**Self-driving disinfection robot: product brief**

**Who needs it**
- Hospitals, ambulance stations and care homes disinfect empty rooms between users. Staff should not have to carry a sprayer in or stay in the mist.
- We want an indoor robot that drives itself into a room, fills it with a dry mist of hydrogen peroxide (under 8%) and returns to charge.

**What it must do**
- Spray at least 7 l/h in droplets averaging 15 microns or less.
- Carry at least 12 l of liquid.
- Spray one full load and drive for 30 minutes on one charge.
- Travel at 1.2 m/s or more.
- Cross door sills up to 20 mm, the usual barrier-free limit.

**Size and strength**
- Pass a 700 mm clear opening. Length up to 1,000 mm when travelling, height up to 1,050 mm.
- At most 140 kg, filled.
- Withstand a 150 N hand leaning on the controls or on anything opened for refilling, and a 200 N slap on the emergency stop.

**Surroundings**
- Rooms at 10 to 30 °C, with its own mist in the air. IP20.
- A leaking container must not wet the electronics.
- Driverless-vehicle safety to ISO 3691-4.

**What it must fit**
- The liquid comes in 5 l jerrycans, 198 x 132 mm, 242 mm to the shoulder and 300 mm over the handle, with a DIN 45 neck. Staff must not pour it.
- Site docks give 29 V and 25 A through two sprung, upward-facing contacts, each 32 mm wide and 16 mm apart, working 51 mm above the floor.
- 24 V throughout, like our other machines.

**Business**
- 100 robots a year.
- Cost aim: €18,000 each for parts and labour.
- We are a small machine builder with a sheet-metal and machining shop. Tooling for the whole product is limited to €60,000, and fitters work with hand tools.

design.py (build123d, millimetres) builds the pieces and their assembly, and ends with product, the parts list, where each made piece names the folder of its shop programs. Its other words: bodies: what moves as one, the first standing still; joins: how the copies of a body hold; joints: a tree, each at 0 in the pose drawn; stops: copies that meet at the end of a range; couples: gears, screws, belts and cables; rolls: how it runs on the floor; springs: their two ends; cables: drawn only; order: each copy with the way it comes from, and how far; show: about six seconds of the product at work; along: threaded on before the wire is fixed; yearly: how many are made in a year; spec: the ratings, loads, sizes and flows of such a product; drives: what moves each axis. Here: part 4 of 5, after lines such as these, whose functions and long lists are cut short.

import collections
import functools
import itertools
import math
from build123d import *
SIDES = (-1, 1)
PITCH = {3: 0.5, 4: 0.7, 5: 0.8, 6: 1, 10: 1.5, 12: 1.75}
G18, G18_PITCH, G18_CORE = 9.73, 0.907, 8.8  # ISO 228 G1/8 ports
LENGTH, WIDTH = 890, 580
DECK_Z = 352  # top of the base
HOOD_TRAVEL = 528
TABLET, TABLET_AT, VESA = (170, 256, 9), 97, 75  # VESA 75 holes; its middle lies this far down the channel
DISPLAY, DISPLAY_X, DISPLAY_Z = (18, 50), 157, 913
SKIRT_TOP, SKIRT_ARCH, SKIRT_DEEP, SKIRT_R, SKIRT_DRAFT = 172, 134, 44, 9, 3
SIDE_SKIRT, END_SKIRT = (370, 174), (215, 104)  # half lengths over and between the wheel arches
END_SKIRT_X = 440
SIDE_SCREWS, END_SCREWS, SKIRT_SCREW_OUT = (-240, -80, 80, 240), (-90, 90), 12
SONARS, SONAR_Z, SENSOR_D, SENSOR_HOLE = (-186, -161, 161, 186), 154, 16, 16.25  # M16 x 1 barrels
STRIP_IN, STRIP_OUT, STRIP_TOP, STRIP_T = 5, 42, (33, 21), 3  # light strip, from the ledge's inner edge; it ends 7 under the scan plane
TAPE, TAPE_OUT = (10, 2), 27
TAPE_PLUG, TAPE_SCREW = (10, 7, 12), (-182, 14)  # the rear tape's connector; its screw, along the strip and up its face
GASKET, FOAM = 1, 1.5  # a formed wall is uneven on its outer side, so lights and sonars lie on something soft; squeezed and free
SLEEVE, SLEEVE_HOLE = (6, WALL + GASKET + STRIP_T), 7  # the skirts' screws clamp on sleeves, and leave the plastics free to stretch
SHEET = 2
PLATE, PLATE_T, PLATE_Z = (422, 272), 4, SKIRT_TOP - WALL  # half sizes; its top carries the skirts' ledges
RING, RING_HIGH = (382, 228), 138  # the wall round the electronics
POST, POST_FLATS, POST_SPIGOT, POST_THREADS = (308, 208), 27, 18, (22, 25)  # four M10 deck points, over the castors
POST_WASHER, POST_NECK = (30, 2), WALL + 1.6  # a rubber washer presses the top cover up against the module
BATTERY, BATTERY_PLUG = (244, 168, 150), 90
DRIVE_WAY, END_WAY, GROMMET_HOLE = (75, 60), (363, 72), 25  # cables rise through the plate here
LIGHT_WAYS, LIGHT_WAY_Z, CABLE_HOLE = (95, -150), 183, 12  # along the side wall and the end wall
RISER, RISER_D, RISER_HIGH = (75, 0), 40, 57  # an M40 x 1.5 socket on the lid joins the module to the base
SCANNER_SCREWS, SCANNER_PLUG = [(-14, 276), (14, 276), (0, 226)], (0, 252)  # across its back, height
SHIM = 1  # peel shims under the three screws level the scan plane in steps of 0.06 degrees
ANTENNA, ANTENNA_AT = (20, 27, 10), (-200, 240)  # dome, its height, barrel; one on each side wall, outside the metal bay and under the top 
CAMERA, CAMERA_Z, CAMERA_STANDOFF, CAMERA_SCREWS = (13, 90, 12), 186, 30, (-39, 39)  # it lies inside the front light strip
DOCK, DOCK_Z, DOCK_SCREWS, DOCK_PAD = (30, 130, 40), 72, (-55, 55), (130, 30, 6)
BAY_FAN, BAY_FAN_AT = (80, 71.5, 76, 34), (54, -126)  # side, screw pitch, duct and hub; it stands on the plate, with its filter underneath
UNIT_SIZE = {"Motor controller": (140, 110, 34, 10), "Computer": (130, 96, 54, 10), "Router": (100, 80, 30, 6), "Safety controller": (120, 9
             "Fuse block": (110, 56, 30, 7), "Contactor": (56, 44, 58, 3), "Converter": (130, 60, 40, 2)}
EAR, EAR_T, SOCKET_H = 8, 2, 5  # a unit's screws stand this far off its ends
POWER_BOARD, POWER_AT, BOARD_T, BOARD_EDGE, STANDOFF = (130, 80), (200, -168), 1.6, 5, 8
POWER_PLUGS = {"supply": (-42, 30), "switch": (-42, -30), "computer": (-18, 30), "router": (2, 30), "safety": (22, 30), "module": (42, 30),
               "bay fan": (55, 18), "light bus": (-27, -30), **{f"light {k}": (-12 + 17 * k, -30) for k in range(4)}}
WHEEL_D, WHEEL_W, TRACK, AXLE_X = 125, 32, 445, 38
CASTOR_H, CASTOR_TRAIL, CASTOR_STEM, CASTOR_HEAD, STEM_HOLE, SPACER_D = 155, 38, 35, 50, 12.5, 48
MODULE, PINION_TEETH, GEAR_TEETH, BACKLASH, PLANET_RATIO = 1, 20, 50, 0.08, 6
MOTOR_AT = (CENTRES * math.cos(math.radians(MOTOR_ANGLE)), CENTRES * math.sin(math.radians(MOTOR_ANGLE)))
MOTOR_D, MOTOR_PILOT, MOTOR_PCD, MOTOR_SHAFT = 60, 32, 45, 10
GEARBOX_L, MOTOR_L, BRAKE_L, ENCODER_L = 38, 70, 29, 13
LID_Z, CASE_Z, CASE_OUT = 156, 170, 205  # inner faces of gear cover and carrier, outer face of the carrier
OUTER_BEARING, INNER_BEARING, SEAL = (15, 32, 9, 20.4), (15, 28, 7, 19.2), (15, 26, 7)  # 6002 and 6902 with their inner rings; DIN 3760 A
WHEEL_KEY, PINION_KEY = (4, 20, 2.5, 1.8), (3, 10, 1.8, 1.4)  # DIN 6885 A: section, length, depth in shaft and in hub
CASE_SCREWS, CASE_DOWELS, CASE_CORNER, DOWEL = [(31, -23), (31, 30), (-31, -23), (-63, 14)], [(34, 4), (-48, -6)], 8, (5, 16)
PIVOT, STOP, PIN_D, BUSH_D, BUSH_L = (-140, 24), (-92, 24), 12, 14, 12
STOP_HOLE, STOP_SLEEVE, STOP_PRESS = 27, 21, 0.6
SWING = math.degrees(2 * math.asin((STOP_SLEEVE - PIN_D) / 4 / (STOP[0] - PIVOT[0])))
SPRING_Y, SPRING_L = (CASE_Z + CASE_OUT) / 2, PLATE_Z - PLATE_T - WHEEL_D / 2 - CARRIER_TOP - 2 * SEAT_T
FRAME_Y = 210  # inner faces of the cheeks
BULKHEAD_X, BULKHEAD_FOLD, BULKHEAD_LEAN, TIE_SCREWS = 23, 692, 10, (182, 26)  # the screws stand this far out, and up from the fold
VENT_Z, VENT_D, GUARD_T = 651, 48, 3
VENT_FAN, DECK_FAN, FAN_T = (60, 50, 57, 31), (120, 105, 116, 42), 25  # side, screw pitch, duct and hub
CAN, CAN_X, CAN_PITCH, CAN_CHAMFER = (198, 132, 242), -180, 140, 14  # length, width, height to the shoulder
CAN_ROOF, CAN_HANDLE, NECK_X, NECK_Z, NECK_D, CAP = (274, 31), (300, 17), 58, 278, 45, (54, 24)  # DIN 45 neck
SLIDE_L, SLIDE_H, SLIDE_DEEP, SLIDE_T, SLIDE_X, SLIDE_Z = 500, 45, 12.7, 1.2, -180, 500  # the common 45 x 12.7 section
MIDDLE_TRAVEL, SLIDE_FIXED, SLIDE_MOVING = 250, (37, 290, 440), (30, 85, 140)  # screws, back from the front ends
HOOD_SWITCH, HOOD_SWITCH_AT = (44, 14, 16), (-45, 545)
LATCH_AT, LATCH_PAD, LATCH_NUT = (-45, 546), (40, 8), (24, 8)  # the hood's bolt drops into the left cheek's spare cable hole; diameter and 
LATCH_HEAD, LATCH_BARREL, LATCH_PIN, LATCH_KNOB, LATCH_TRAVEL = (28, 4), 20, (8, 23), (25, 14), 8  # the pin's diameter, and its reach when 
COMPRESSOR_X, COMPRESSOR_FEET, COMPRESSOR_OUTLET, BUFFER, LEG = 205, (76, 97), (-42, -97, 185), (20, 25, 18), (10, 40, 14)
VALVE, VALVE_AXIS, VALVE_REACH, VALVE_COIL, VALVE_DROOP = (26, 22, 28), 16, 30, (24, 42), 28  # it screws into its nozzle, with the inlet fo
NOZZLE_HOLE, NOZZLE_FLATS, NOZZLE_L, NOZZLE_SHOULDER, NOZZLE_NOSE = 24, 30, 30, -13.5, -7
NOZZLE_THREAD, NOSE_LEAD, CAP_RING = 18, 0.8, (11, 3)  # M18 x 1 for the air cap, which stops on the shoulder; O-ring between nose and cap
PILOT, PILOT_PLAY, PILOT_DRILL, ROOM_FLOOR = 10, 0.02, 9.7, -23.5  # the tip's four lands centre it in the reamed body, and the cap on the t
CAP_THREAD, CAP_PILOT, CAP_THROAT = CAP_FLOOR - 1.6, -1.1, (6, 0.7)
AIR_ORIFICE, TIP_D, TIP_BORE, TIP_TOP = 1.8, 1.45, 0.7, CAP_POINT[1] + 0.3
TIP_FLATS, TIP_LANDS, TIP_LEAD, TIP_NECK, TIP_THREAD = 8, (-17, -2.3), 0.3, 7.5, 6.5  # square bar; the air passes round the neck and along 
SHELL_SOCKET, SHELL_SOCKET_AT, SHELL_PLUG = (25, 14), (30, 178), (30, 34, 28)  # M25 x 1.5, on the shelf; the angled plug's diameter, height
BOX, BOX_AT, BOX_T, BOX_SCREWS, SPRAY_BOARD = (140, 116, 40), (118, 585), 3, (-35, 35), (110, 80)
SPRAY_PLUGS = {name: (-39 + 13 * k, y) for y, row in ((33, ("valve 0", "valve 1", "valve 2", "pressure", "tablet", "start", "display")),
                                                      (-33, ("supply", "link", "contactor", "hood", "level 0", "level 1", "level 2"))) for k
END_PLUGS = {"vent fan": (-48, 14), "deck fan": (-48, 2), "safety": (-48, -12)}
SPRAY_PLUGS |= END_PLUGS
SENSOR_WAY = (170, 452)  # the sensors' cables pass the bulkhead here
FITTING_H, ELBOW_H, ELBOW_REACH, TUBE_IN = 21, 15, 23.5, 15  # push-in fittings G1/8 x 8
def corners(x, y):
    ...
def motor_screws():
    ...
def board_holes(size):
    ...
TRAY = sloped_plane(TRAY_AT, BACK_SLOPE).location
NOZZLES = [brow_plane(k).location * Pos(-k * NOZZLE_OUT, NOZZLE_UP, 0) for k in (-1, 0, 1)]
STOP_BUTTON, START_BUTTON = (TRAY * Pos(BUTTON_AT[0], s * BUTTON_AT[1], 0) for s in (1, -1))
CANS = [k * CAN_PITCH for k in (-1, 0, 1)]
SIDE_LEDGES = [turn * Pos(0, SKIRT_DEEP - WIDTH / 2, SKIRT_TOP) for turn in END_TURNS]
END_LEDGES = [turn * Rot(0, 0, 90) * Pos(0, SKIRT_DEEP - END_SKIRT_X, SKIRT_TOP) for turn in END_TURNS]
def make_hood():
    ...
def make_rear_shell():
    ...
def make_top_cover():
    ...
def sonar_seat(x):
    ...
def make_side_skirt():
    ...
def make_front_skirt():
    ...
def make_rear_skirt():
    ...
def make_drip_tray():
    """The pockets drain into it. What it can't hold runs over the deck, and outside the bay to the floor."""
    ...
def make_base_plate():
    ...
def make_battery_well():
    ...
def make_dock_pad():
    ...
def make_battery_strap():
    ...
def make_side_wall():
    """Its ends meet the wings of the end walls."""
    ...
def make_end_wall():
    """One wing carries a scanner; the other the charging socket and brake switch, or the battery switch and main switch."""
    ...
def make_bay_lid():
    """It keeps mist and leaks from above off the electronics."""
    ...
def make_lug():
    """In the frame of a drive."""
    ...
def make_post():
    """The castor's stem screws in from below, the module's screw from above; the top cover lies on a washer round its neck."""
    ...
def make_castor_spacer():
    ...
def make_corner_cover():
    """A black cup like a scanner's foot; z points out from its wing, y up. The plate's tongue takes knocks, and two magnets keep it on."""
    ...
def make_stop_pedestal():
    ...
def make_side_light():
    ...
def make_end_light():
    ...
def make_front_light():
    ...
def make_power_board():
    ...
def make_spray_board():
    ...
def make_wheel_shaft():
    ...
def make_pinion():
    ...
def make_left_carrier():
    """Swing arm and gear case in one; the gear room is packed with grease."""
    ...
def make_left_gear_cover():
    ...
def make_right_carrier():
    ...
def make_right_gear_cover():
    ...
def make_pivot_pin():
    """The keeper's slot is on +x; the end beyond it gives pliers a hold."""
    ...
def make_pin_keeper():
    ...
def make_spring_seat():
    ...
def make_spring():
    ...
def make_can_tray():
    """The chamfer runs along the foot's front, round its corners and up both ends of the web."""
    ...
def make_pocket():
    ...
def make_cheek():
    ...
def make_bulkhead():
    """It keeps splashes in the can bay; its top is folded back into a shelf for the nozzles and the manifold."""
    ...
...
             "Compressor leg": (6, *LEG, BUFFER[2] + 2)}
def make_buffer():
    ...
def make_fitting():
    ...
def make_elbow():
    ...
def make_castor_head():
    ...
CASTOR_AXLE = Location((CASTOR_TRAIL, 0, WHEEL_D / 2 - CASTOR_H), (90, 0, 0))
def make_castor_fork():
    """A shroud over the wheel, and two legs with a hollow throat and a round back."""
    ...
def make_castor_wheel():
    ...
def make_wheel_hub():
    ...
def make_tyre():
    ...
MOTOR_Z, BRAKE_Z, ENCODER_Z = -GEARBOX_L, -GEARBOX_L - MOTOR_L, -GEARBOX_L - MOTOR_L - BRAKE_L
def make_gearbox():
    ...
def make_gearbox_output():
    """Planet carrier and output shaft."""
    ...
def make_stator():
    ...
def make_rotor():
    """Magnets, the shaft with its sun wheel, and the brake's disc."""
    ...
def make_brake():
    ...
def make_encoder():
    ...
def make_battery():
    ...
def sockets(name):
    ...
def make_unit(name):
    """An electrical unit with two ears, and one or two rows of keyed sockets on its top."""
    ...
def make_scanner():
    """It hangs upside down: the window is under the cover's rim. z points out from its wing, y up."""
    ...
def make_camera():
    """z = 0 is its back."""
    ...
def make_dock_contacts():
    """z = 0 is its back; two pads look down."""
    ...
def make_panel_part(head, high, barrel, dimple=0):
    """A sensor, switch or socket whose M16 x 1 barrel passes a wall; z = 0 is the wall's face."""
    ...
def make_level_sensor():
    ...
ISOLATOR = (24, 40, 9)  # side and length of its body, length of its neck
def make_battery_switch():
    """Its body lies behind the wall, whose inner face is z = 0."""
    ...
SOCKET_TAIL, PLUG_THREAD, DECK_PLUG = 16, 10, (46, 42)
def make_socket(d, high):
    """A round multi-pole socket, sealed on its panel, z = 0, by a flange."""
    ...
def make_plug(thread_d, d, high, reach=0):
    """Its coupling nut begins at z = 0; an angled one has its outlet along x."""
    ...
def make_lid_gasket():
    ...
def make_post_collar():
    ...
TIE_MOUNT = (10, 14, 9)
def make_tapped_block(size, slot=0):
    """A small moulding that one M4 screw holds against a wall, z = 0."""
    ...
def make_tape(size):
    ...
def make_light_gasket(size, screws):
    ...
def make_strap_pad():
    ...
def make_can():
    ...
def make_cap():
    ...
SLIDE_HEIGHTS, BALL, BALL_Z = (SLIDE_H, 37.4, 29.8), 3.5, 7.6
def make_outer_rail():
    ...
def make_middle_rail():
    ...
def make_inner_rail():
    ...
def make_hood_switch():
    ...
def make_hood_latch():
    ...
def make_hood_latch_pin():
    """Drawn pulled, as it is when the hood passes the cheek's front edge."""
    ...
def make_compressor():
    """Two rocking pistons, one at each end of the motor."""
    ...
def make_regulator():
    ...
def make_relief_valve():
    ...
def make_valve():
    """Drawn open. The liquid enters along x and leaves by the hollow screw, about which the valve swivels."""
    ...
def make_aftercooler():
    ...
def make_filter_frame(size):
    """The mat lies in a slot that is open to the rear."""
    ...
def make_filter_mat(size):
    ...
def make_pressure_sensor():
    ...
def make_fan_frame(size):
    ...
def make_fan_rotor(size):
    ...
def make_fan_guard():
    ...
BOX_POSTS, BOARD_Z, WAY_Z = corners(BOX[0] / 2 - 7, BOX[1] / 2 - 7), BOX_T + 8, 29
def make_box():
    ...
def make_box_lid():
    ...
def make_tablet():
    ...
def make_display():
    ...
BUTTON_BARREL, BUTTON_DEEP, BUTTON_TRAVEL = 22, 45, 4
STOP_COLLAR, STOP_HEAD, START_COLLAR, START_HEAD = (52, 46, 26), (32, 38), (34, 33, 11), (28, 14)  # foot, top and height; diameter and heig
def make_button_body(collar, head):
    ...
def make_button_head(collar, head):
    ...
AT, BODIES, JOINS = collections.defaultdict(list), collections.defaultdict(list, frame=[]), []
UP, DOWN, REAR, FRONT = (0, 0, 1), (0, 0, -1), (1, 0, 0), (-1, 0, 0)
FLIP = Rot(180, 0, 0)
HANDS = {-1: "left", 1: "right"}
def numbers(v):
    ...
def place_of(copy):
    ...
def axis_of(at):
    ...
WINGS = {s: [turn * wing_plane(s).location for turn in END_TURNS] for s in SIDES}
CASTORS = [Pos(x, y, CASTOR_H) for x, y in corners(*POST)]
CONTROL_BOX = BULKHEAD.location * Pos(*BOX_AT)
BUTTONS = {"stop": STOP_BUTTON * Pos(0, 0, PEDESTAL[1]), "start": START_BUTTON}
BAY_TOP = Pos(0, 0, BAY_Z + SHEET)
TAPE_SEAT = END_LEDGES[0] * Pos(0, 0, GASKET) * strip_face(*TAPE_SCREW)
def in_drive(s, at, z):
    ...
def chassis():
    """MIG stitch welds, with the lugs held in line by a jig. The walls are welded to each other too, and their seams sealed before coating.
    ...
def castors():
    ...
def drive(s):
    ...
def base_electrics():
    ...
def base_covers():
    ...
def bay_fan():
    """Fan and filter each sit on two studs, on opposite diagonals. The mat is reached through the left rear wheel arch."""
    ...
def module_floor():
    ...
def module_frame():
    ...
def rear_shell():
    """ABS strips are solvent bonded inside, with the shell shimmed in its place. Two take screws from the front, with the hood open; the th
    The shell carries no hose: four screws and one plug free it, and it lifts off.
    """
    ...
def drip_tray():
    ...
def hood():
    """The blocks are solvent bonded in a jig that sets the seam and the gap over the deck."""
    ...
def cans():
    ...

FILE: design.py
ORDER = chassis() + castors() + bay_fan() + drive(-1) + drive(1) + base_electrics() + base_covers() + module_floor() + module_frame() + cans() + rear_shell() + hood() + drip_tray()


def copies(name, piece):
    return [at * piece for at in AT[name]]


if __name__ == "__main__":
    assembly = Compound(children=[
        *copies("Base plate", make_base_plate()),  # Base plate
        *copies("Lug", make_lug()),  # Lug
        *copies("Battery well", make_battery_well()),  # Battery well
        *copies("Dock pad", make_dock_pad()),  # Dock pad
        *copies("End wall", make_end_wall()),  # End wall
        *copies("Side wall", make_side_wall()),  # Side wall
        *copies("Bay lid", make_bay_lid()),  # Bay lid
        *copies("Castor spacer", make_castor_spacer()),  # Castor spacer
        *copies("Post", make_post()),  # Post
        *copies("Left carrier", make_left_carrier()),  # Left carrier
        *copies("Right carrier", make_right_carrier()),  # Right carrier
        *copies("Left gear cover", make_left_gear_cover()),  # Left gear cover
        *copies("Right gear cover", make_right_gear_cover()),  # Right gear cover
        *copies("Wheel shaft", make_wheel_shaft()),  # Wheel shaft
        *copies("Pinion", make_pinion()),  # Pinion
        *copies("Pivot pin", make_pivot_pin()),  # Pivot pin
        *copies("Pin keeper", make_pin_keeper()),  # Pin keeper
        *copies("Spring seat", make_spring_seat()),  # Spring seat
        *copies("Spring", make_spring()),  # Spring
        *copies("Battery strap", make_battery_strap()),  # Battery strap
        *copies("Power board", make_power_board()),  # Power board
        *copies("Side skirt", make_side_skirt()),  # Side skirt
        *copies("Rear skirt", make_rear_skirt()),  # Rear skirt
        *copies("Front skirt", make_front_skirt()),  # Front skirt
        *copies("Side light", make_side_light()),  # Side light
        *copies("End light", make_end_light()),  # End light
        *copies("Front light", make_front_light()),  # Front light
        *copies("Corner cover", make_corner_cover()),  # Corner cover
        *copies("Top cover", make_top_cover()),  # Top cover
        *copies("Drip tray", make_drip_tray()),  # Drip tray
        *copies("Can tray", make_can_tray()),  # Can tray
        *copies("Module plate", make_module_plate()),  # Module plate
        *copies("Pocket", make_pocket()),  # Pocket
        *copies("Cheek", make_cheek()),  # Cheek
        *copies("Bulkhead", make_bulkhead()),  # Bulkhead
        *copies("Shell bracket", make_shell_bracket()),  # Shell bracket
        *copies("Cooling coil", make_cooling_coil()),  # Cooling coil
        *copies("Manifold", make_manifold()),  # Manifold
        *copies("Spray board", make_spray_board()),  # Spray board
        *copies("Rear shell", make_rear_shell()),  # Rear shell
        *copies("Shell strip", make_shell_strip()),  # Shell strip
        *copies("Stop pedestal", make_stop_pedestal()),  # Stop pedestal
        *copies("Nozzle bracket", make_nozzle_bracket()),  # Nozzle bracket
        *copies("Nozzle body", make_nozzle_body()),  # Nozzle body
        *copies("Fluid tip", make_fluid_tip()),  # Fluid tip
        *copies("Air cap", make_air_cap()),  # Air cap
        *copies("Hood", make_hood()),  # Hood
        *copies("Hood block", make_hood_block()),  # Hood block
        *copies("Latch pad", make_latch_pad()),  # Latch pad
        *copies("Castor head", make_castor_head()),  # Castor head
        *copies("Castor fork", make_castor_fork()),  # Castor fork
        *copies("Castor wheel", make_castor_wheel()),  # Castor wheel
        *copies("Wheel hub", make_wheel_hub()),  # Wheel hub
        *copies("Tyre", make_tyre()),  # Tyre
        *copies("Gearbox", make_gearbox()),  # Gearbox
        *copies("Gearbox output", make_gearbox_output()),  # Gearbox output
        *copies("Bush", make_bush()),  # Bush
        *copies("Battery", make_battery()),  # Battery
        *copies("Scanner", make_scanner()),  # Scanner
        *copies("Camera", make_camera()),  # Camera
        *copies("Dock contacts", make_dock_contacts()),  # Dock contacts
        *copies("Standoff", make_standoff(*STANDOFFS["Standoff"])),  # Standoff
        *copies("Camera standoff", make_standoff(*STANDOFFS["Camera standoff"])),  # Camera standoff
        *copies("Lid standoff", make_standoff(*STANDOFFS["Lid standoff"])),  # Lid standoff
        *copies("Compressor leg", make_standoff(*STANDOFFS["Compressor leg"])),  # Compressor leg
        *copies("Compressor", make_compressor()),  # Compressor
        *copies("Aftercooler", make_aftercooler()),  # Aftercooler
        *copies("Filter frame", make_filter_frame(DECK_FAN)),  # Filter frame
        *copies("Filter mat", make_filter_mat(DECK_FAN)),  # Filter mat
        *copies("Bay filter frame", make_filter_frame(BAY_FAN)),  # Bay filter frame
        *copies("Bay filter mat", make_filter_mat(BAY_FAN)),  # Bay filter mat
        *copies("Buffer", make_buffer()),  # Buffer
        *copies("Regulator", make_regulator()),  # Regulator
        *copies("Relief valve", make_relief_valve()),  # Relief valve
        *copies("Valve", make_valve()),  # Valve
        *copies("Pressure sensor", make_pressure_sensor()),  # Pressure sensor
        *copies("Fitting", make_fitting()),  # Fitting
        *copies("Elbow", make_elbow()),  # Elbow
        *copies("Vent fan frame", make_fan_frame(VENT_FAN)),  # Vent fan frame
        *copies("Deck fan frame", make_fan_frame(DECK_FAN)),  # Deck fan frame
        *copies("Vent fan rotor", make_fan_rotor(VENT_FAN)),  # Vent fan rotor
        *copies("Deck fan rotor", make_fan_rotor(DECK_FAN)),  # Deck fan rotor
        *copies("Bay fan frame", make_fan_frame(BAY_FAN)),  # Bay fan frame
        *copies("Bay fan rotor", make_fan_rotor(BAY_FAN)),  # Bay fan rotor
        *copies("Fan guard", make_fan_guard()),  # Fan guard
        *copies("Box lid", make_box_lid()),  # Box lid
        *copies("Outer rail", make_outer_rail()),  # Outer rail
        *copies("Middle rail", make_middle_rail()),  # Middle rail
        *copies("Inner rail", make_inner_rail()),  # Inner rail
        *copies("Hood switch", make_hood_switch()),  # Hood switch
        *copies("Hood latch", make_hood_latch()),  # Hood latch
        *copies("Hood latch pin", make_hood_latch_pin()),  # Hood latch pin
        *copies("Latch nut", ring(SENSOR_D, *LATCH_NUT)),  # Latch nut
        *copies("Tablet", make_tablet()),  # Tablet
        *copies("Display", make_display()),  # Display
        *copies("Can", make_can()),  # Can
        *copies("Cap", make_cap()),  # Cap
        *copies("Insert", make_insert()),  # Insert
        *copies("Supply hose", make_supply_hose()),  # Supply hose
        *copies("Delivery hose", make_delivery_hose()),  # Delivery hose
        *copies("Cooler hose", make_cooler_hose()),  # Cooler hose
        *copies("Motor stator", make_stator()),  # Motor stator
        *copies("Motor rotor", make_rotor()),  # Motor rotor
        *copies("Motor brake", make_brake()),  # Motor brake
        *copies("Motor encoder", make_encoder()),  # Motor encoder
        *copies("Control box", make_box()),  # Control box
        *copies("Shaft seal", make_seal()),  # Shaft seal
        *copies("Outer bearing outer ring", ring(OUTER_BEARING[3] + 0.1, *OUTER_BEARING[1:3])),  # Outer bearing outer ring
        *copies("Outer bearing inner ring", ring(OUTER_BEARING[0], OUTER_BEARING[3], OUTER_BEARING[2])),  # Outer bearing inner ring
        *copies("Inner bearing outer ring", ring(INNER_BEARING[3] + 0.1, *INNER_BEARING[1:3])),  # Inner bearing outer ring
        *copies("Inner bearing inner ring", ring(INNER_BEARING[0], INNER_BEARING[3], INNER_BEARING[2])),  # Inner bearing inner ring
        *copies("Stop sleeve", ring(STOP_SLEEVE, STOP_HOLE + STOP_PRESS, CASE_OUT - CASE_Z)),  # Stop sleeve
        *copies("Dowel", make_pin(*DOWEL, 0.6)),  # Dowel
        *copies("Magnet", make_pin(12, 3, 0.2)),  # Magnet
        *copies("Wheel key", make_key(WHEEL_KEY)),  # Wheel key
        *copies("Pinion key", make_key(PINION_KEY)),  # Pinion key
        *copies("Pinion circlip", make_circlip(MOTOR_SHAFT, 9.6)),  # Pinion circlip
        *copies("Wheel washer", ring(5.3, 20, 1.2)),  # Wheel washer
        *copies("Plate grommet", make_grommet(GROMMET_HOLE, PLATE_T)),  # Plate grommet
        *copies("Deck socket", make_socket(RISER_D, RISER_HIGH)),  # Deck socket
        *copies("Deck socket nut", ring(RISER_D, RISER_D + 8, 5)),  # Deck socket nut
        *copies("Deck plug", make_plug(RISER_D, *DECK_PLUG)),  # Deck plug
        *copies("Shell socket", make_socket(*SHELL_SOCKET)),  # Shell socket
        *copies("Shell socket nut", ring(SHELL_SOCKET[0], SHELL_SOCKET[0] + 7, 4)),  # Shell socket nut
        *copies("Shell plug", make_plug(SHELL_SOCKET[0], *SHELL_PLUG)),  # Shell plug
        *copies("Lid gasket", make_lid_gasket()),  # Lid gasket
        *copies("Post collar", make_post_collar()),  # Post collar
        *copies("Shim", ring(5.2, 14, SHIM)),  # Shim
        *copies("Tape connector", make_tapped_block(TAPE_PLUG)),  # Tape connector
        *copies("Tie mount", make_tapped_block(TIE_MOUNT, 1.5)),  # Tie mount
        *copies("Bulkhead grommet", make_grommet(GROMMET_HOLE, SHEET)),  # Bulkhead grommet
        *copies("Wire grommet", make_grommet(CABLE_HOLE, SHEET, 2)),  # Wire grommet
        *copies("Sonar", make_panel_part(21, 1.2, 24, 15)),  # Sonar
        *copies("Level sensor", make_level_sensor()),  # Level sensor
        *copies("Charging socket", make_panel_part(20, 5, 26, 13)),  # Charging socket
        *copies("Main switch", make_panel_part(20, 4, 26)),  # Main switch
        *copies("Brake switch", make_panel_part(20, 4, 26)),  # Brake switch
        *copies("Battery switch", make_battery_switch()),  # Battery switch
        *copies("Sounder", make_panel_part(20, 4, 30, 6)),  # Sounder
        *copies("Antenna", make_panel_part(*ANTENNA)),  # Antenna
        *copies("Panel nut", ring(SENSOR_D, 19, 4)),  # Panel nut
        *copies("Button nut", ring(BUTTON_BARREL, 29, 6)),  # Button nut
        *copies("Side LED tape", make_tape(SIDE_SKIRT)),  # Side LED tape
        *copies("End LED tape", make_tape(END_SKIRT)),  # End LED tape

        *copies("Side gasket", make_light_gasket(SIDE_SKIRT, SIDE_SCREWS)),  # Side gasket
        *copies("End gasket", make_light_gasket(END_SKIRT, END_SCREWS)),  # End gasket
        *copies("Sonar ring", ring(SENSOR_D, 21, GASKET)),  # Sonar ring
        *copies("Strap pad", make_strap_pad()),  # Strap pad
        *copies("Post washer", ring(POST_SPIGOT, *POST_WASHER)),  # Post washer
        *copies("Cap ring", make_o_ring(*CAP_RING)),  # Cap ring
        *copies("Sleeve", ring(4.2, *SLEEVE)),  # Sleeve
        *copies("Skirt washer", ring(4.3, 12, 1)),  # Skirt washer
        *copies("Clinch nut", make_clinch_nut()),  # Clinch nut
        *copies("Stud M4x10", make_stud(10)),  # Stud M4x10
        *copies("Stud M4x12", make_stud(12)),  # Stud M4x12
        *copies("Stud M4x20", make_stud(20)),  # Stud M4x20
        *copies("Stud M4x35", make_stud(35)),  # Stud M4x35
        *copies("Stud M4x50", make_stud(50)),  # Stud M4x50
        *copies("Lock nut M4", make_lock_nut(4)),  # Lock nut M4
        *copies("Lock nut M6", make_lock_nut(6)),  # Lock nut M6
        *copies("Stop button", make_button_body(STOP_COLLAR, STOP_HEAD)),  # Stop button
        *copies("Stop button head", make_button_head(STOP_COLLAR, STOP_HEAD)),  # Stop button head
        *copies("Start button", make_button_body(START_COLLAR, START_HEAD)),  # Start button
        *copies("Start button head", make_button_head(START_COLLAR, START_HEAD)),  # Start button head
        *copies("Motor controller", make_unit("Motor controller")),  # Motor controller
        *copies("Computer", make_unit("Computer")),  # Computer
        *copies("Router", make_unit("Router")),  # Router
        *copies("Safety controller", make_unit("Safety controller")),  # Safety controller
        *copies("Fuse block", make_unit("Fuse block")),  # Fuse block
        *copies("Contactor", make_unit("Contactor")),  # Contactor
        *copies("Converter", make_unit("Converter")),  # Converter
        *copies("Air hose 1", make_air_hose(0)),  # Air hose 1
        *copies("Feed tube 1", make_feed_tube(0)),  # Feed tube 1
        *copies("Air hose 2", make_air_hose(1)),  # Air hose 2
        *copies("Feed tube 2", make_feed_tube(1)),  # Feed tube 2
        *copies("Air hose 3", make_air_hose(2)),  # Air hose 3
        *copies("Feed tube 3", make_feed_tube(2)),  # Feed tube 3
        *copies("Screw M3x6", make_button_screw(3, 6)),  # Screw M3x6
        *copies("Screw M3x8", make_button_screw(3, 8)),  # Screw M3x8
        *copies("Screw M4x5", make_button_screw(4, 5)),  # Screw M4x5
        *copies("Screw M4x6", make_button_screw(4, 6)),  # Screw M4x6
        *copies("Screw M4x8", make_button_screw(4, 8)),  # Screw M4x8
        *copies("Screw M4x10", make_button_screw(4, 10)),  # Screw M4x10
        *copies("Screw M4x12", make_button_screw(4, 12)),  # Screw M4x12
        *copies("Screw M4x16", make_button_screw(4, 16)),  # Screw M4x16
        *copies("Screw M4x20", make_button_screw(4, 20)),  # Screw M4x20
        *copies("Screw M4x35", make_button_screw(4, 35)),  # Screw M4x35
        *copies("Screw M5x10", make_button_screw(5, 10)),  # Screw M5x10
        *copies("Screw M5x12", make_button_screw(5, 12)),  # Screw M5x12
        *copies("Screw M10x20", make_button_screw(10, 20)),  # Screw M10x20
        *copies("Cap screw M4x16", make_cap_screw(4, 16)),  # Cap screw M4x16
        *copies("Cap screw M5x25", make_cap_screw(5, 25)),  # Cap screw M5x25
    ])


# ================================================================ cables
# Supply: two NMC packs of 40 Ah in parallel, 21 to 29.4 V, each with its own protection, thermistor and 60 A fuse.
# Both go to the battery switch, 100 A: turned off, it leaves nothing live but their two leads. Behind it lies the fuse block.
#   drive rail   battery, 52 A peak   fuse block (50 A, slow), both contactors in series, motor controller; 2 x 6 mm2
#   compressor   battery, 20 A        fuse block (25 A), deck plug, its own contactor, motor; 2 x 4 mm2
#   release      battery, 1 A         fuse block (2 A), brake switch, and through diodes in the motor controller to both brakes
#   logic rail   24 V held, 8 A       fuse block (15 A), converter, power board, main switch; fused outputs to computer 2 A, router 0.5 A, spray board 2 A,
#                                     bay fan 0.2 A, four lights 0.3 A each, and 2 A to the safety controller with scanners, coils, brakes, sounders and the motor controller's logic
#   charging     29 V                 dock contacts 25 A (30 A fuse) and socket 10 A (15 A fuse) to the fuse block; 2 x 4 mm2
#   5 V, 0.3 A                        regulator on the spray board, for its controller, the pressure sensor and the display
# Each motor (3 x 2.5 mm2, 13 A rated, 26 A peak), brake (0.4 A) and encoder has its own cable to the motor controller.
# Each encoder's second channel goes to the safety controller, which watches speed and direction and picks the scanners' fields by them.
# Scanners, the stop button (two channels), the brake switch and the hood switch (by way of the spray board's tracks) go to it too.
# It has the motors brake on a ramp, then drops both drive contactors and the brakes; its relay cuts the 24 V of the valves and of the compressor's contactor.
# With the brake switch on, the contactors stay open and the robot is pushed by hand; with flat packs, the charger on its socket frees the brakes.
# The safety controller also works both sounders.
# Camera and sonars go to the computer, which sets the lights' colour and flashing over one DMX line, by way of the power board.
# The bay fan runs whenever the main switch is on, on the dock too.
# The spray board switches three valves (0.2 A each), the module's two fans and the compressor's contactor, reads three level sensors,
# the pressure sensor and the start button, feeds the display and the tablet, and talks to the router by RS-485. The tablet has Ethernet to the router.
# The router has a coaxial lead to each of its two antennas.
# All that rises to the module passes the deck plug, and all that goes on to the rear shell the shell plug.
def cable(d, *points, start="frame", finish="black rubber"):
    """Straight runs between the points, with bends of four diameters' radius."""
    points = [Vector(p) for p in points]
    ways = [(b - a).normalized() for a, b in itertools.pairwise(points)]
    through = [(points[0], ways[0])]
    for at, a, b in zip(points[1:], ways, ways[1:]):
        reach = max(4 * d * math.tan(math.radians(a.get_angle(b)) / 2), 2)
        through += [(at - a * reach, a), (at + b * reach, b)]
    through.append((points[-1], ways[-1]))
    return {"d": d, "finish": finish, "through": [[start if k == 0 else "frame", numbers(at), numbers(way)] for k, (at, way) in enumerate(through)]}


def point(place, x=0, y=0, z=0):
    return (place * Pos(x, y, z)).position


def socket(copy, k):
    name = copy.rsplit("-", 1)[0]
    return point(place_of(copy), *sockets(name)[k], UNIT_SIZE[name][2] + SOCKET_H)


def over(a, b, z):
    """Up or down from a to the level z, across, and on to b."""
    a, b = Vector(a), Vector(b)
    return [a, (a.X, a.Y, z), (b.X, b.Y, z), b]


def power_plug(name):
    return point(place_of("Power board-1"), *POWER_PLUGS[name], BOARD_T)


def spray_lead(name):
    """From outside the control box, through its wall and down into the plug."""
    x, y = SPRAY_PLUGS[name]
    outside = (-BOX[0] / 2 - 32, y) if name in END_PLUGS else (x, math.copysign(BOX[1] / 2 + 32, y))
    return [point(CONTROL_BOX, *outside, WAY_Z), point(CONTROL_BOX, x, y, WAY_Z), point(CONTROL_BOX, x, y, BOARD_Z + BOARD_T)]


# a lead's diameter and its place in the deck plug, and in the shell plug
DECK_LEADS = {"compressor": (8, 0, 8), "stop": (5, 9, 1), "supply": (4, -9, 1), "link": (4, -7, -7), "safety": (4, 0, -10), "network": (4, 7, -7)}
SHELL_LEADS = {"stop": (5, -3, -4), "network": (4, 4, -4), "tablet": (3, 5, 2), "display": (3, 0, 5), "start": (3, -5, 2)}


def deck_lead(name, z):
    return point(BAY_TOP * Pos(*RISER), *DECK_LEADS[name][1:], z)


def base_cables():
    fuse, motors, computer, safety, router, converter = (functools.partial(socket, f"{name}-1") for name in ("Fuse block", "Motor controller", "Computer", "Safety controller", "Router", "Converter"))
    links = [(9, fuse(1), socket("Contactor-1", 0), 277), (9, socket("Contactor-2", 0), motors(3), 275),
             (6, fuse(5), converter(0), 245), (6, converter(1), power_plug("supply"), 251), (4, power_plug("computer"), computer(8), 266), (4, power_plug("router"), router(2), 296),
             (5, power_plug("safety"), safety(6), 275), (4, safety(1), socket("Contactor-1", 1), 285), (4, safety(0), socket("Contactor-2", 1), 290),
             (5, safety(2), motors(5), 295), (5, safety(7), computer(7), 295), (5, computer(6), motors(4), 267), (5, computer(5), router(1), 295), (3, computer(9), power_plug("light bus"), 271)]
    links += [(5, *(socket(f"Contactor-{k}", 2) + Vector(3 * s, 0, 0) for k in (1, 2)), 258) for s in SIDES]  # a single core of 6 mm2 for each pole
    links += [(DECK_LEADS[name][0], begin, deck_lead(name, -SOCKET_TAIL), z) for name, begin, z in (
        ("compressor", fuse(3), 237), ("stop", safety(3), 271), ("supply", power_plug("module"), 223), ("link", router(0), 226), ("safety", safety(4), 265), ("network", router(3), 240))]
    cables = [cable(d, *over(a, b, z)) for d, a, b, z in links]
    lead, plug = point(place_of("Bay fan frame-1"), BAY_FAN[0] / 2, -24, FAN_T / 2), power_plug("bay fan")
    cables.append(cable(3, lead, *over(lead + Vector(20, 0, 0), plug, 212)))
    pack = lambda k: point(place_of(f"Battery-{k}"), -BATTERY_PLUG, 0, BATTERY[2] + SOCKET_H)
    # from the back of a part on the walls: diameter, the part, the place on its back, its depth, the other end, the level between
    tails = [(6, wing, SCANNER_PLUG, -SHIM, safety(13 - k), 301) for k, wing in enumerate(WINGS[1])]
    tails += [(9, place_of("Battery switch-1"), at, ISOLATOR[1], end, z) for at, end, z in (((-6, 6), fuse(0), 276), ((6, 6), pack(2), 273), ((3, -5), pack(1), 283))]
    tails += [(d, place_of("Brake switch-1"), at, 26, end, z) for d, at, end, z in ((4, (4, 2), fuse(6), 244), (4, (0, -4), motors(6), 230), (3, (-4, 2), safety(5), 269))]
    tails += [(8, place_of("Charging socket-1"), (0, 0), 26, fuse(4), 282), (4, place_of("Main switch-1"), (0, 0), 26, power_plug("switch"), 254)]
    tails += [(3, place_of(f"Sounder-{k + 1}"), (0, 0), 30, safety(11 - k), 288 + 3 * k) for k in range(2)]
    tails += [(3, place_of(f"Antenna-{k + 1}"), (0, 0), ANTENNA[2], router(4 + k), 265) for k in range(2)]
    for d, at, (x, y), deep, end, z in tails:
        cables.append(cable(d, point(at, x, y, -deep), *over(point(at, x, y, -deep - 4 * d - 3), end, z)))
    dock = point(place_of("Dock contacts-1"), 35, DOCK[2] / 2 - 1, 16)
    cables.append(cable(8, dock, (dock.X, dock.Y, 108), *over((-END_WAY[0], -END_WAY[1], 144), fuse(2), 239)))
    lead, way = point(place_of("Camera-1"), -CAMERA[1] / 2, 0, CAMERA[0] / 2), (-LIGHT_WAYS[1] - 1.8, LIGHT_WAY_Z)
    cables.append(cable(4, lead, (lead.X, 70, lead.Z), (-RING[0] - 24, *way), *over((22 - RING[0], *way), computer(4), 274)))
    for k, (y, (dx, dy)) in enumerate(zip(SONARS, corners(3, 3))):
        tail = point(END_LEDGES[0] * sonar_seat(y), z=GASKET - 24)
        cables.append(cable(3, tail, tail - Vector(22, 0, 0), *over((END_WAY[0] + dx, END_WAY[1] + dy, 138), computer(k), 248 + 3 * k)))
    lights = [(ledge, s * LIGHT_WAYS[0], WIDTH / 2 - RING[1]) for ledge, s in zip(SIDE_LEDGES, (1, -1))] + [(ledge, LIGHT_WAYS[1] - 2, END_SKIRT_X - RING[0]) for ledge in END_LEDGES]
    for k, (ledge, x, wall) in enumerate(lights):
        begin, hole = point(ledge, x, TAPE[0] / 2 - TAPE_OUT, GASKET + STRIP_T + 2), point(ledge, x, wall - SKIRT_DEEP, LIGHT_WAY_Z - SKIRT_TOP)
        lead = [point(TAPE_SEAT, z=-STRIP_T - TAPE_PLUG[2]), hole + Vector(16, 0, 0)] if ledge is END_LEDGES[0] else [begin]
        cables.append(cable(3, *lead, *over(hole + (hole - lead[-1]).normalized() * 18, power_plug(f"light {k}"), 271 + 4 * k)))
    for s in SIDES:  # motor, brake and the encoder's two channels: each has slack for the carrier's swing
        encoder, flange = ENCODER_Z - ENCODER_L / 2, in_drive(s, MOTOR_AT, LID_Z)
        motor, brake, first_channel = (motors(k if s < 0 else 9 - k) for k in range(3))
        for d, z, r, dx, dy, end, level in ((7, MOTOR_Z - MOTOR_L / 2, MOTOR_D / 2, 0, 4, motor, 245), (4, BRAKE_Z - BRAKE_L / 2, 28, 5, -2, brake, 276),
                                            (4, encoder + 2.2, 20, -5, -2, first_channel, 246), (4, encoder - 2.2, 20, 0, -5, safety(8 + (s < 0)), 261)):
            lead = [point(flange, r, 0, z), point(flange, 55, 0, z)]
            cables.append(cable(d, *lead, *over((DRIVE_WAY[0] + dx, s * (DRIVE_WAY[1] + dy), 135), end, level), start=f"{HANDS[s]} carrier"))
    return cables


def module_cables():
    def to_box(name, begin, z):
        """From begin to the level z, and from there to the box."""
        outside, *inside = spray_lead(name)
        return [*over(begin, outside, z)[:3], *inside]

    relay, plug = functools.partial(socket, "Contactor-3"), place_of("Shell plug-1")
    riser = lambda name: deck_lead(name, RISER_HIGH - PLUG_THREAD + DECK_PLUG[1])
    tail = lambda name: point(place_of("Shell socket-1"), *SHELL_LEADS[name][1:], -SOCKET_TAIL)
    _, rise, *down = over(riser("compressor"), relay(0), 456)
    cables = [cable(8, riser("compressor"), rise, (rise[0] + 20, 150, 456), (COMPRESSOR_X + 50, 150, 456), *down),
              cable(8, *over(relay(2), point(COMPRESSOR, 75, 15, 97), 560)),
              cable(5, *over(riser("stop"), tail("stop"), 700)), cable(4, *over(riser("network"), tail("network"), 708)),
              cable(4, *to_box("supply", riser("supply"), 470)), cable(4, *to_box("link", riser("link"), 445)),
              cable(3, relay(1), (relay(1).X, relay(1).Y, 470), (relay(1).X - 30, 165, 470), (110, 165, 470), *to_box("contactor", (0, 0, 0), 470)[2:])]
    for k, at in enumerate(VALVES):
        coil = point(at, -VALVE_COIL[1] + 6, 0, VALVE_AXIS)
        under = Plane(at).y_dir * -math.copysign(1, Plane(at).y_dir.Z)
        lead = [coil + under * reach for reach in (VALVE_COIL[0] / 2, VALVE_COIL[0] + 8)]
        cables.append(cable(3, *lead, *to_box(f"valve {k}", (146, lead[1].Y, 822), 716 + 5 * k)))
    cables.append(cable(3, point(MANIFOLD_ENDS[1], z=42), *to_box("pressure", point(MANIFOLD_ENDS[1], z=62), 690)))
    ends = {"stop": point(BUTTONS["stop"], z=-BUTTON_DEEP), "start": point(START_BUTTON, z=-BUTTON_DEEP), "display": Vector(DISPLAY_X, 0, DISPLAY_Z - 18),
            "tablet": point(TRAY, TABLET_AT + 4), "network": point(TRAY, TABLET_AT - 4)}
    for k, (name, (d, z, y)) in enumerate(SHELL_LEADS.items()):
        outlet = [point(plug, SHELL_PLUG[2] + reach, y, SHELL_PLUG[1] - 13 + z) for reach in (0, 20)]
        level = outlet[1].Z - 2
        cables.append(cable(d, *outlet, (ends[name].X, outlet[1].Y, level), (ends[name].X, ends[name].Y, level), ends[name]))
        if name in SPRAY_PLUGS:
            cables.append(cable(3, *to_box(name, tail(name), 722 + 4 * k)))
    tails = {f"level {k}": [point(place_of(f"Level sensor-{k + 1}"), z=z) for z in (-32, -48)] for k in range(3)}
    x, z = HOOD_SWITCH_AT
    tails["hood"] = [(x, FRAME_Y + SHEET, z), (x, FRAME_Y - 25, z)]
    for (name, lead), (dy, dz) in zip(tails.items(), corners(3, 3)):
        way, (outside, *inside) = (SENSOR_WAY[0] + dy, SENSOR_WAY[1] + dz), spray_lead(name)
        cables.append(cable(3, *lead, (4, *way), (outside.X, *way), (outside.X, outside.Y, 480), *inside))
    vent, deck, safety = (spray_lead(name) for name in END_PLUGS)
    lead, up = point(FAN_TOP, -DECK_FAN[0] / 2, 40, -FAN_T / 2), riser("safety")
    return cables + [cable(3, (vent[0].X - 8, vent[0].Y, VENT_Z - VENT_FAN[0] / 2), *vent),
                     cable(3, lead, (112, lead.Y, lead.Z), (112, lead.Y, 480), (deck[0].X, -14, 500), (deck[0].X, -14, deck[0].Z), *deck[1:]),
                     cable(4, up, (up.X, up.Y, safety[0].Z), *safety)]


# ================================================================ product
def made(material, finish, *names, **more):
    return {name: {"folder": name.lower().replace(" ", "_"), "material": material, "finish": finish, **more} for name in names}


def bought(what, material, finish, grams, *threads, **more):
    return {"bought": what, "material": material, "finish": finish, "grams": grams, **({"threads": list(threads)} if threads else {}), **more}


def thread(male, d, z0, z1, at=(0, 0), pitch=None):
    return {"male": male, "d": d, "pitch": pitch or PITCH[d], "from": [*numbers(at), z0], "to": [*numbers(at), z1]}


def barrel(length):
    return thread(True, SENSOR_D, 0, -length, pitch=1)


def socket_threads(d, high):
    """For the nut under the panel, and for the plug."""
    return thread(True, d, 0, -SOCKET_TAIL, pitch=1.5), thread(True, d, high - PLUG_THREAD, high, pitch=1.5)


GEAR_MOTOR = "brushless planetary gear motor 60 mm, 24 V 250 W, 3500 rpm, 0.7 N m, 6:1, with 1 N m spring brake and two-channel safety encoder"
CASTOR = "shrouded bolt-hole swivel castor 125 x 32 with its M12 x 35 bolt, ball bearing wheel, 100 kg"
WHEEL = "drive wheel 125 x 32, polyurethane on aluminium, bore 12 with keyway"
SLIDE = "stainless ball-bearing drawer slide 45 x 500, over-travel 528, hold-in detent 22 N, 45 kg"
STOP_SWITCH = "emergency stop button 22 mm with yellow guard collar, twist release, 2 NC"
START_SWITCH = "lit push button 22 mm, cyan, 24 V, 1 NO"
LATCH = "stainless spring bolt M16 x 1.5 with pull knob, pin 8, stroke 8"
SMALL_FAN, LARGE_FAN = "ribbed fan with brushless motor, 60 x 60 x 25, 24 V 2 W", "ribbed fan with brushless motor, 120 x 120 x 25, 24 V 10 W"
AIR_FILTER = "fan filter cassette 120 x 120 x 10, with a pull-out mist mat"
MIDDLE_FAN = "ribbed fan with brushless motor and coated electronics, 80 x 80 x 25, 24 V 5 W, 100 m3/h free, 100 Pa shut"
BAY_FILTER = "fan filter cassette 80 x 80 x 10, with a pull-out mist mat"
FOR_STAINLESS = {"material": "hardened stainless steel", "finish": "stainless steel"}  # the clinch nuts and studs that are sold for stainless sheet, harder than 304
PORT = thread(True, G18, 0, -6, pitch=G18_PITCH)
PIECES = {
    **made("ABS", "#f1efe8 plastic", "Hood", "Rear shell", "Top cover", "Side skirt", "Front skirt", "Rear skirt", "Shell strip", "Hood block", "Latch pad", "Stop pedestal"),
    **made("PP", "white plastic", "Drip tray"),
    **made("PA12", "black plastic", "Corner cover"),
    **made("acrylic", "#8ff3f5 plastic", "Side light", "End light", "Front light"),
    **made("mild steel S235", "black paint", "Base plate", "Lug", "Battery well", "Dock pad", "End wall", "Side wall", "Battery strap"),
    **made("mild steel S235", "zinc steel", "Post", "Pin keeper"),
    **made("aluminium 6061-T6", "aluminium", "Castor spacer", "Spring seat", "Left carrier", "Right carrier", "Left gear cover", "Right gear cover", "Manifold"),
    **made("aluminium 5052-H32", "aluminium", "Module plate", "Bay lid"),
    **made("alloy steel 42CrMo4", "steel", "Wheel shaft", "Pinion", "Pivot pin"),
    **made("spring steel", "steel", "Spring"),
    **made("stainless steel 304", "stainless steel", "Can tray", "Pocket", "Cheek", "Bulkhead", "Shell bracket", "Nozzle bracket"),
    **made("stainless steel 316", "stainless steel", "Nozzle body",
           threads=[thread(True, NOZZLE_THREAD, NOZZLE_SHOULDER + 2, NOZZLE_NOSE, pitch=1), thread(False, 6, ROOM_FLOOR, ROOM_FLOOR - TIP_THREAD - 1.5)]),
    **made("stainless steel 316", "stainless steel", "Fluid tip", threads=[thread(True, 6, ROOM_FLOOR - 2, ROOM_FLOOR - TIP_THREAD)]),
    **made("stainless steel 316", "stainless steel", "Air cap", threads=[thread(False, NOZZLE_THREAD, NOZZLE_SHOULDER, CAP_THREAD, pitch=1)]),
    **made("copper", "copper", "Cooling coil"),
    **made("FR4", "green", "Power board", "Spray board"),  # both are lacquered after their test
    **{name: {"bought": ("ISO4762 " if name.startswith("Cap") else "ISO7380 ") + name.split()[-1]} for name in AT if "crew M" in name},
    **{f"{name} bearing {race} ring": {"bought": f"BEARING {number}"} for name, number in (("Outer", 6002), ("Inner", 6902)) for race in ("outer", "inner")},
    "Screw M10x20": {"bought": "ISO7380 M10x20", "finish": "blackened steel"},
    **{f"Screw {size}": {"bought": f"ISO7380 {size}, with a nylon locking patch"} for size in ("M4x5", "M4x6")},  # DIN 267-28
    **{f"Stud {size}": {"bought": f"STUD {size}"} for size in ("M4x12", "M4x20", "M4x50")},
    **{f"Stud {size}": {"bought": f"STUD {size}", **FOR_STAINLESS} for size in ("M4x10", "M4x35")},
    **{f"Lock nut M{d}": {"bought": f"ISO10511 M{d}"} for d in LOCK_NUTS},
    "Clinch nut": {"bought": "CLINCH M4", **FOR_STAINLESS},
    "Cap ring": {"bought": "ORING 11x3", "material": "rubber FKM"},
    "Sleeve": bought("brass spacer sleeve 4.2 x 6 x 7", "brass", "nickel", 0.9),
    "Skirt washer": bought("ISO 7093 washer 4.3 x 12 x 1", "zinc steel", "zinc steel", 0.8),
    "Post washer": bought("rubber washer 18 x 30 x 2", "rubber EPDM", "black rubber", 1.1),
    "Strap pad": bought("self-adhesive foam pad 40 x 150 x 3", "foam", "black rubber", 3),
    "Insert": {"bought": "INSERT M4x8"},
    "Dowel": {"bought": "ISO2338 5x16"},
    "Magnet": {"bought": "MAGNET 12x3"},
    "Wheel key": bought("parallel key DIN6885 A 4 x 4 x 20, steel C45", "steel C45", "steel", 2.4),
    "Pinion key": bought("parallel key DIN6885 A 3 x 3 x 10, steel C45", "steel C45", "steel", 0.7),
    "Pinion circlip": bought("shaft circlip DIN 471 10 x 1, groove 9.6 x 1.1", "spring steel", "blackened steel", 0.4, flexible=True),
    "Wheel washer": bought("large or penny washer M5, 20 x 1.2, zinc steel", "zinc steel", "zinc steel", 2.8),
    "Bush": bought("flanged composite bush 12 x 14 x 12, flange 20", "steel", "grey", 4.9),
    "Shaft seal": bought("rotary shaft seal 15 x 26 x 7, type A, nbr", "rubber NBR", "black rubber", 5.5),
    "Stop sleeve": bought("rubber sleeve 21 x 27.6 x 35, 70 Shore A", "rubber NBR", "black rubber", 9),
    "Plate grommet": bought("rubber grommet, 25 hole, 17 bore, 4 panel", "rubber", "black rubber", 3),
    "Bulkhead grommet": bought("rubber grommet, 25 hole, 17 bore, 2 panel", "rubber", "black rubber", 2.5),
    "Wire grommet": bought("rubber grommet, 12 hole, 8 bore, 2 panel", "rubber", "black rubber", 0.9),
    **{name: bought(f"hexagon standoff M{d} x {length} with a {stud} mm stud", "zinc steel", "zinc steel", round(length * flats ** 2 * 0.0062, 1),
                    thread(True, d, 0, -stud), thread(False, d, length, length - deep)) for name, (d, flats, length, stud, deep) in STANDOFFS.items()},
    "Shim": bought("peel shim washer 5.2 x 14 x 1, in leaves of 0.05", "stainless steel", "stainless steel", 1),
    "Lid gasket": bought("self-adhesive closed-cell foam tape 10 x 3, 2310 long", "foam", "black rubber", 9),
    "Post collar": bought("self-adhesive closed-cell foam washer 26 x 44 x 3", "foam", "black rubber", 0.4),
    "Tape connector": bought("LED tape connector, four poles, with an M4 thread", "PA6", "white plastic", 1, thread(False, 4, 0, TAPE_PLUG[2] - 3)),
    "Tie mount": bought("cable tie mount with an M4 thread", "PA6", "black plastic", 1.2, thread(False, 4, 0, TIE_MOUNT[2] - 4.5)),
    "Deck socket": bought("sealed hybrid panel socket M40, 2 poles 30 A and 22 poles 3 A", "PA6", "black plastic", 120, *socket_threads(RISER_D, RISER_HIGH)),
    "Deck socket nut": bought("ring nut M40 x 1.5", "brass", "nickel", 22, thread(False, RISER_D, 0, 5, pitch=1.5)),
    "Deck plug": bought("keyed hybrid cable plug M40, 2 poles 30 A and 22 poles 3 A", "PA6", "black plastic", 85, thread(False, RISER_D, 0, PLUG_THREAD, pitch=1.5)),
    "Shell socket": bought("sealed panel socket M25, 19 poles 3 A", "PA6", "black plastic", 25, *socket_threads(*SHELL_SOCKET)),
    "Shell socket nut": bought("ring nut M25 x 1.5", "brass", "nickel", 10, thread(False, SHELL_SOCKET[0], 0, 4, pitch=1.5)),
    "Shell plug": bought("keyed angled cable plug M25, 19 poles 3 A", "PA6", "black plastic", 32, thread(False, SHELL_SOCKET[0], 0, PLUG_THREAD, pitch=1.5)),
    "Buffer": bought("rubber vibration mount 20 x 25, 40 Shore A, 35 N/mm, two M6 x 18 studs", "rubber", "black rubber", 26, thread(True, 6, 0, -BUFFER[2]), thread(True, 6, BUFFER[1], sum(BUFFER[1:]))),
    "Fitting": bought("straight push-in connector G1/8 for 8 mm hose, 10 bar", "brass", "nickel", 17, PORT),
    "Elbow": bought("stainless push-in elbow G1/8, 8 mm tube, swivelling, FKM seals, 10 bar", "stainless steel 316", "stainless steel", 22, PORT),
    "Panel nut": bought("ring nut M16 x 1", "brass", "nickel", 3, thread(False, SENSOR_D, 0, 4, pitch=1)),
    "Button nut": bought("ring nut M22 x 1.5", "PA6", "grey plastic", 3, thread(False, BUTTON_BARREL, 0, 6, pitch=1.5)),
    "Castor head": bought(CASTOR, "zinc steel", "zinc steel", 170, thread(True, 12, 0, CASTOR_STEM)),
    "Castor fork": bought(CASTOR, "PA6-GF30", "#45484c plastic", 280),
    "Castor wheel": bought(CASTOR, "TPU", "#55585d plastic", 420),
    "Wheel hub": bought(WHEEL, "aluminium", "aluminium", 300),
    "Tyre": bought(WHEEL, "polyurethane", "#1d3f8f plastic", 145),
    "Gearbox": bought(GEAR_MOTOR, "steel", "steel", 480, *[thread(False, 4, 0, -9, (x - MOTOR_AT[0], y - MOTOR_AT[1])) for x, y in motor_screws()]),
    "Gearbox output": bought(GEAR_MOTOR, "steel", "steel", 300),
    "Motor stator": bought(GEAR_MOTOR, "electrical steel and copper", "black paint", 900),
    "Motor rotor": bought(GEAR_MOTOR, "steel", "steel", 350),
    "Motor brake": bought(GEAR_MOTOR, "steel", "zinc steel", 305),
    "Motor encoder": bought(GEAR_MOTOR, "PC", "black plastic", 30),
    "Battery": bought("lithium NMC battery 24 V 40 Ah with protection, thermistor and 60 A fuse", "ABS", "dark grey plastic", 7500),
    "Motor controller": bought("two-channel brushless motor controller 24 V, 2 x 30 A, with logic supply, brake outputs and a brake release input", "aluminium", "aluminium", 600),
    "Computer": bought("fanless computer 24 V 45 W with inertial sensor and DMX port", "aluminium", "dark grey paint", 1000),
    "Router": bought("dual-band wireless router 24 V 10 W, with an RS-485 port and two antenna sockets", "ABS", "white plastic", 220),
    "Safety controller": bought("safety controller 24 V, two-channel inputs and outputs, speed monitor for two encoders", "PC", "yellow plastic", 480),
    "Fuse block": bought("fuse block 32 V 100 A, seven fused two-pole ways", "PA6", "black plastic", 280),
    "Contactor": bought("two-pole contactor 24 V DC 60 A, with coil suppressor", "PA6", "black plastic", 320),
    "Converter": bought("DC/DC converter, 18 to 36 V in, 24 V 10 A out", "aluminium", "aluminium", 450),
    "Scanner": bought("safety laser scanner 24 V 6 W, 270 degrees", "PC", "black plastic", 1200,
                      *[thread(False, 5, SHIM, SHIM + 8, at) for at in SCANNER_SCREWS]),
    "Camera": bought("slim stereo depth camera module, USB", "aluminium", "black paint", 35, *[thread(False, 3, 0, 7, (x, 0)) for x in CAMERA_SCREWS]),
    "Sonar": bought("ultrasonic sensor M16, 5 V", "PBT", "black plastic", 12, barrel(24)),
    "Dock contacts": bought("charging contact block, two pads, 30 V 30 A, with a diode that keeps them dead off the dock", "PA6", "black plastic", 210),
    "Charging socket": bought("panel socket M16, two poles, 30 V 10 A", "PA6", "black plastic", 18, barrel(26)),
    "Main switch": bought("latching panel switch M16, 24 V 10 A", "stainless steel", "stainless steel", 20, barrel(26)),
    "Brake switch": bought("latching panel switch M16, two poles, 30 V 3 A", "stainless steel", "stainless steel", 20, barrel(26)),
    "Battery switch": bought("battery isolator with key, 32 V 100 A, M16 neck", "PA6", "red plastic", 70, thread(True, SENSOR_D, 0, ISOLATOR[2], pitch=1)),
    "Sounder": bought("panel sounder M16, 24 V 0.5 W, 85 dB", "PA6", "black plastic", 10, barrel(30)),
    "Antenna": bought("panel dome antenna M16, 2.4 and 5 GHz, with a coaxial lead", "PC", "black plastic", 20, barrel(ANTENNA[2])),
    "Side LED tape": bought("self-adhesive RGB LED tape with DMX, 24 V 7 W, 10 x 666", "silicone", "#b8ffff plastic", 16),
    "End LED tape": bought("self-adhesive RGB LED tape with DMX, 24 V 4 W, 10 x 356", "silicone", "#b8ffff plastic", 9),
    "Side gasket": bought("self-adhesive foam tape 22 x 1.5, 666 long", "foam", "white plastic", 2),
    "End gasket": bought("self-adhesive foam tape 22 x 1.5, 356 long", "foam", "white plastic", 1),
    "Sonar ring": bought("silicone washer 16 x 21 x 1", "silicone", "black rubber", 0.2),
    "Compressor": bought("oil-free twin piston compressor 24 V 450 W, 100 l/min at 3 bar, with intake filter", "aluminium", "aluminium", 10500),
    "Aftercooler": bought("finned aftercooler for a 120 fan, 3 W/K, 10 bar at 150 C, brass 8 mm push-in ports", "aluminium", "aluminium", 340),
    "Filter frame": bought(AIR_FILTER, "PP", "black plastic", 32),
    "Filter mat": bought(AIR_FILTER, "felt", "white plastic", 4),
    "Bay filter frame": bought(BAY_FILTER, "PP", "black plastic", 18),
    "Bay filter mat": bought(BAY_FILTER, "felt", "white plastic", 2),
    "Relief valve": bought("non-return and relief valve 5 bar, 8 mm push-in", "aluminium", "aluminium", 140),
    "Regulator": bought("filter regulator 0.5 to 6 bar, 8 mm push-in", "PBT", "dark grey plastic", 210),
    "Pressure sensor": bought("pressure sensor G1/8, 0 to 10 bar, 5 V", "stainless steel", "stainless steel", 45, PORT),
    "Valve": bought("solenoid valve 24 V 5 W, normally closed, PVDF and PTFE, 8 mm push-in to a swivelling G1/8 screw", "PVDF", "dark grey plastic", 110, PORT),
    "Level sensor": bought("flat-head capacitive level sensor M16, 24 V, 12 mm range", "PBT", "black plastic", 20, barrel(32)),
    "Hood switch": bought("magnetic reed switch 24 V", "ABS", "black plastic", 12),
    "Hood latch": bought(LATCH, "stainless steel", "stainless steel", 41, thread(True, SENSOR_D, 0, -LATCH_BARREL, pitch=1.5)),
    "Hood latch pin": bought(LATCH, "stainless steel", "stainless steel", 68),
    "Latch nut": bought("ring nut M16 x 1.5, 24 x 8", "stainless steel", "stainless steel", 16, thread(False, SENSOR_D, 0, LATCH_NUT[1], pitch=1.5)),
    "Vent fan frame": bought(SMALL_FAN, "PBT-GF30", "black plastic", 38),
    "Vent fan rotor": bought(SMALL_FAN, "PBT-GF30", "black plastic", 26),
    "Deck fan frame": bought(LARGE_FAN, "PBT-GF30", "black plastic", 102),
    "Deck fan rotor": bought(LARGE_FAN, "PBT-GF30", "black plastic", 70),
    "Bay fan frame": bought(MIDDLE_FAN, "PBT-GF30", "black plastic", 54),
    "Bay fan rotor": bought(MIDDLE_FAN, "PBT-GF30", "black plastic", 36),
    "Fan guard": bought("fan guard 60 x 60", "PA6", "black plastic", 5),
    "Control box": bought("enclosure 140 x 116 x 40 with membrane cable entries", "PC", "light grey plastic", 135,
                          *[thread(False, 4, BOX[2], BOX[2] - 9, at) for at in BOX_POSTS], *[thread(False, 3, BOARD_Z, BOARD_Z - 6, at) for at in board_holes(SPRAY_BOARD)]),
    "Box lid": bought("enclosure lid 140 x 116", "PC", "light grey plastic", 58),
    "Outer rail": bought(SLIDE, "stainless steel", "stainless steel", 268),
    "Middle rail": bought(SLIDE, "stainless steel", "stainless steel", 254),
    "Inner rail": bought(SLIDE, "stainless steel", "stainless steel", 203),
    "Tablet": bought("panel computer with 11 inch touch screen and Ethernet, 24 V 12 W, VESA 75", "glass", "#0c0806 plastic", 650, *[thread(False, 4, 0, 7.5, at) for at in corners(VESA / 2, VESA / 2)]),
    "Display": bought("panel display 50 x 18, 5 V", "PC", "#4a5568 plastic", 14),
    "Stop button": bought(STOP_SWITCH, "PA6", "yellow plastic", 55, thread(True, BUTTON_BARREL, 0, -BUTTON_DEEP, pitch=1.5)),
    "Stop button head": bought(STOP_SWITCH, "PA6", "red plastic", 9),
    "Start button": bought(START_SWITCH, "stainless steel", "stainless steel", 45, thread(True, BUTTON_BARREL, 0, -BUTTON_DEEP, pitch=1.5)),
    "Start button head": bought(START_SWITCH, "PC", "#35dff0 plastic", 4),
    "Can": bought("jerrycan 5 l, DIN 45 neck, filled with disinfectant", "HDPE", "white plastic", 5300, thread(True, NECK_D, NECK_Z, NECK_Z + CAP[1] - 3, (NECK_X, 0), 4)),
    "Cap": bought("vented screw cap DIN 45 with 8 mm tube entry", "HDPE", "#2488f0 plastic", 14, thread(False, NECK_D, 0, CAP[1] - 3, pitch=4)),
    **{f"Feed tube {k}": bought("PTFE suction tube 8 x 5 with foot strainer", "PTFE", "#c9cdd2 plastic", 42, flexible=True) for k in (1, 2, 3)},
    **{name: bought("polyurethane air hose 8 x 6, 10 bar", "TPU", "blue plastic", grams, flexible=True)
       for name, grams in (("Air hose 1", 3), ("Air hose 2", 3), ("Air hose 3", 3), ("Supply hose", 7), ("Cooler hose", 7))},
    "Delivery hose": bought("PTFE hot-air hose 8 x 6, 10 bar at 150 C", "PTFE", "#c9cdd2 plastic", 16, flexible=True),
}


def joint(name, kind, base, at, axis, span=None, moves=None, **more):
    return {"name": name, "type": kind, "on": base, "moves": moves or name, "at": numbers(at), "axis": numbers(axis), **({"range": span} if span else {}), **more}


ROLL_AXIS = (0, -1, 0)  # a wheel that turns this way carries the robot forward
JOINTS, COUPLES, DRIVEN, STOPS, SPRINGS = [], [], [], [], []

for k, (s, hand) in enumerate(HANDS.items(), 1):
    arm, motor_axis = f"{hand} carrier", in_drive(s, MOTOR_AT, LID_Z).position
    JOINTS += [joint(arm, "hinge", "frame", in_drive(s, PIVOT, SPRING_Y).position, ROLL_AXIS, [-SWING, SWING]),  # 13 mm up for a sill, 13 down for a dip
               joint(f"{hand} wheel", "hinge", arm, (AXLE_X, s * TRACK / 2, WHEEL_D / 2), ROLL_AXIS),
               joint(f"{hand} pinion", "hinge", arm, motor_axis, ROLL_AXIS),
               joint(f"{hand} rotor", "hinge", arm, motor_axis, ROLL_AXIS),
               joint(f"{hand} rail", "slide", "frame", (SLIDE_X, s * (FRAME_Y + SHEET + BALL_Z), SLIDE_Z), REAR, [0, MIDDLE_TRAVEL])]
    COUPLES += [{"follows": f"{hand} pinion", "drive": f"{hand} wheel", "ratio": -GEAR_TEETH / PINION_TEETH, "between": [f"Pinion-{k}", f"Wheel shaft-{k}"]},
                {"follows": f"{hand} rotor", "drive": f"{hand} pinion", "ratio": PLANET_RATIO, "between": [f"Motor rotor-{k}", f"Gearbox output-{k}"], "unit": True}]
    DRIVEN.append({"joint": f"{hand} wheel", "by": [f"Motor stator-{k}", f"Motor rotor-{k}"], "rated": 9, "peak": 18, "speed": 1380, "brake": True})  # 0.7 N m x 15 x 0.86
    STOPS += [{"joint": arm, "at": end, "between": [f"Stop sleeve-{k}", f"Pivot pin-{2 * k}"]} for end in (-SWING, SWING)]
    SPRINGS.append({"copy": f"Spring-{k}", "from": [arm, numbers(point(place_of(f"Spring-{k}")))], "to": ["frame", numbers(point(place_of(f"Spring-{k}"), z=SPRING_L))]})
for k, at in enumerate(CASTORS, 1):
    JOINTS += [joint(f"castor {k}", "hinge", "frame", at.position, UP), joint(f"castor wheel {k}", "hinge", f"castor {k}", point(at * CASTOR_AXLE), ROLL_AXIS)]
# Shut, the slides' two detents hold the hood with 44 N against 13 N of hard braking; their own stops end the travel. The spring bolt is there for sills.
JOINTS += [joint("hood", "slide", "left rail", (SLIDE_X - MIDDLE_TRAVEL, -FRAME_Y - SHEET - BALL_Z, SLIDE_Z), REAR, [0, HOOD_TRAVEL - MIDDLE_TRAVEL]),
           joint("hood latch", "slide", "hood", place_of("Hood latch-1").position, axis_of(place_of("Hood latch-1") * FLIP), [0, LATCH_TRAVEL]),
           joint("vent fan", "hinge", "frame", (BULKHEAD_X, 0, VENT_Z), REAR), joint("deck fan", "hinge", "frame", (COMPRESSOR_X, 0, DECK_Z), UP),
           joint("bay fan", "hinge", "frame", (*BAY_FAN_AT, PLATE_Z), UP),
           *[joint(f"{name} button", "slide", "frame", at.position, axis_of(at * FLIP), [0, BUTTON_TRAVEL]) for name, at in BUTTONS.items()]]
# The bay fan draws room air from under the base through its mist filter, and blows it up into the bay; it leaves by the slots in the side walls.
# The deck fan draws room air over the bay's lid and through its filter, and blows it through the aftercooler on to the compressor.
# It leaves by the vent fan and the gaps round the covers.
DRIVEN += [{"joint": f"{name.lower()} fan", "by": [f"{name} fan frame-1", f"{name} fan rotor-1"], "rated": torque, "peak": 2 * torque, "speed": 6 * turns}
           for name, torque, turns in (("Vent", 0.002, 4500), ("Deck", 0.014, 3800), ("Bay", 0.005, 4800))]
FLOWS = [{"of": "air", "bar": 3, "in": numbers(point(COMPRESSOR * Location(COMPRESSOR_OUTLET, (0, -90, 0)), z=2 - TUBE_IN)),
          "out": numbers(point(NOZZLES[1], x=CAP_THROAT[0] / 2 - 0.6))}]
FLOWS += [{"of": "water", "bar": 0, "in": [CAN_X + NECK_X, y, CAN_Z + 10], "out": numbers(point(at, z=TIP_TOP - 1))} for y, at in zip(CANS, NOZZLES)]
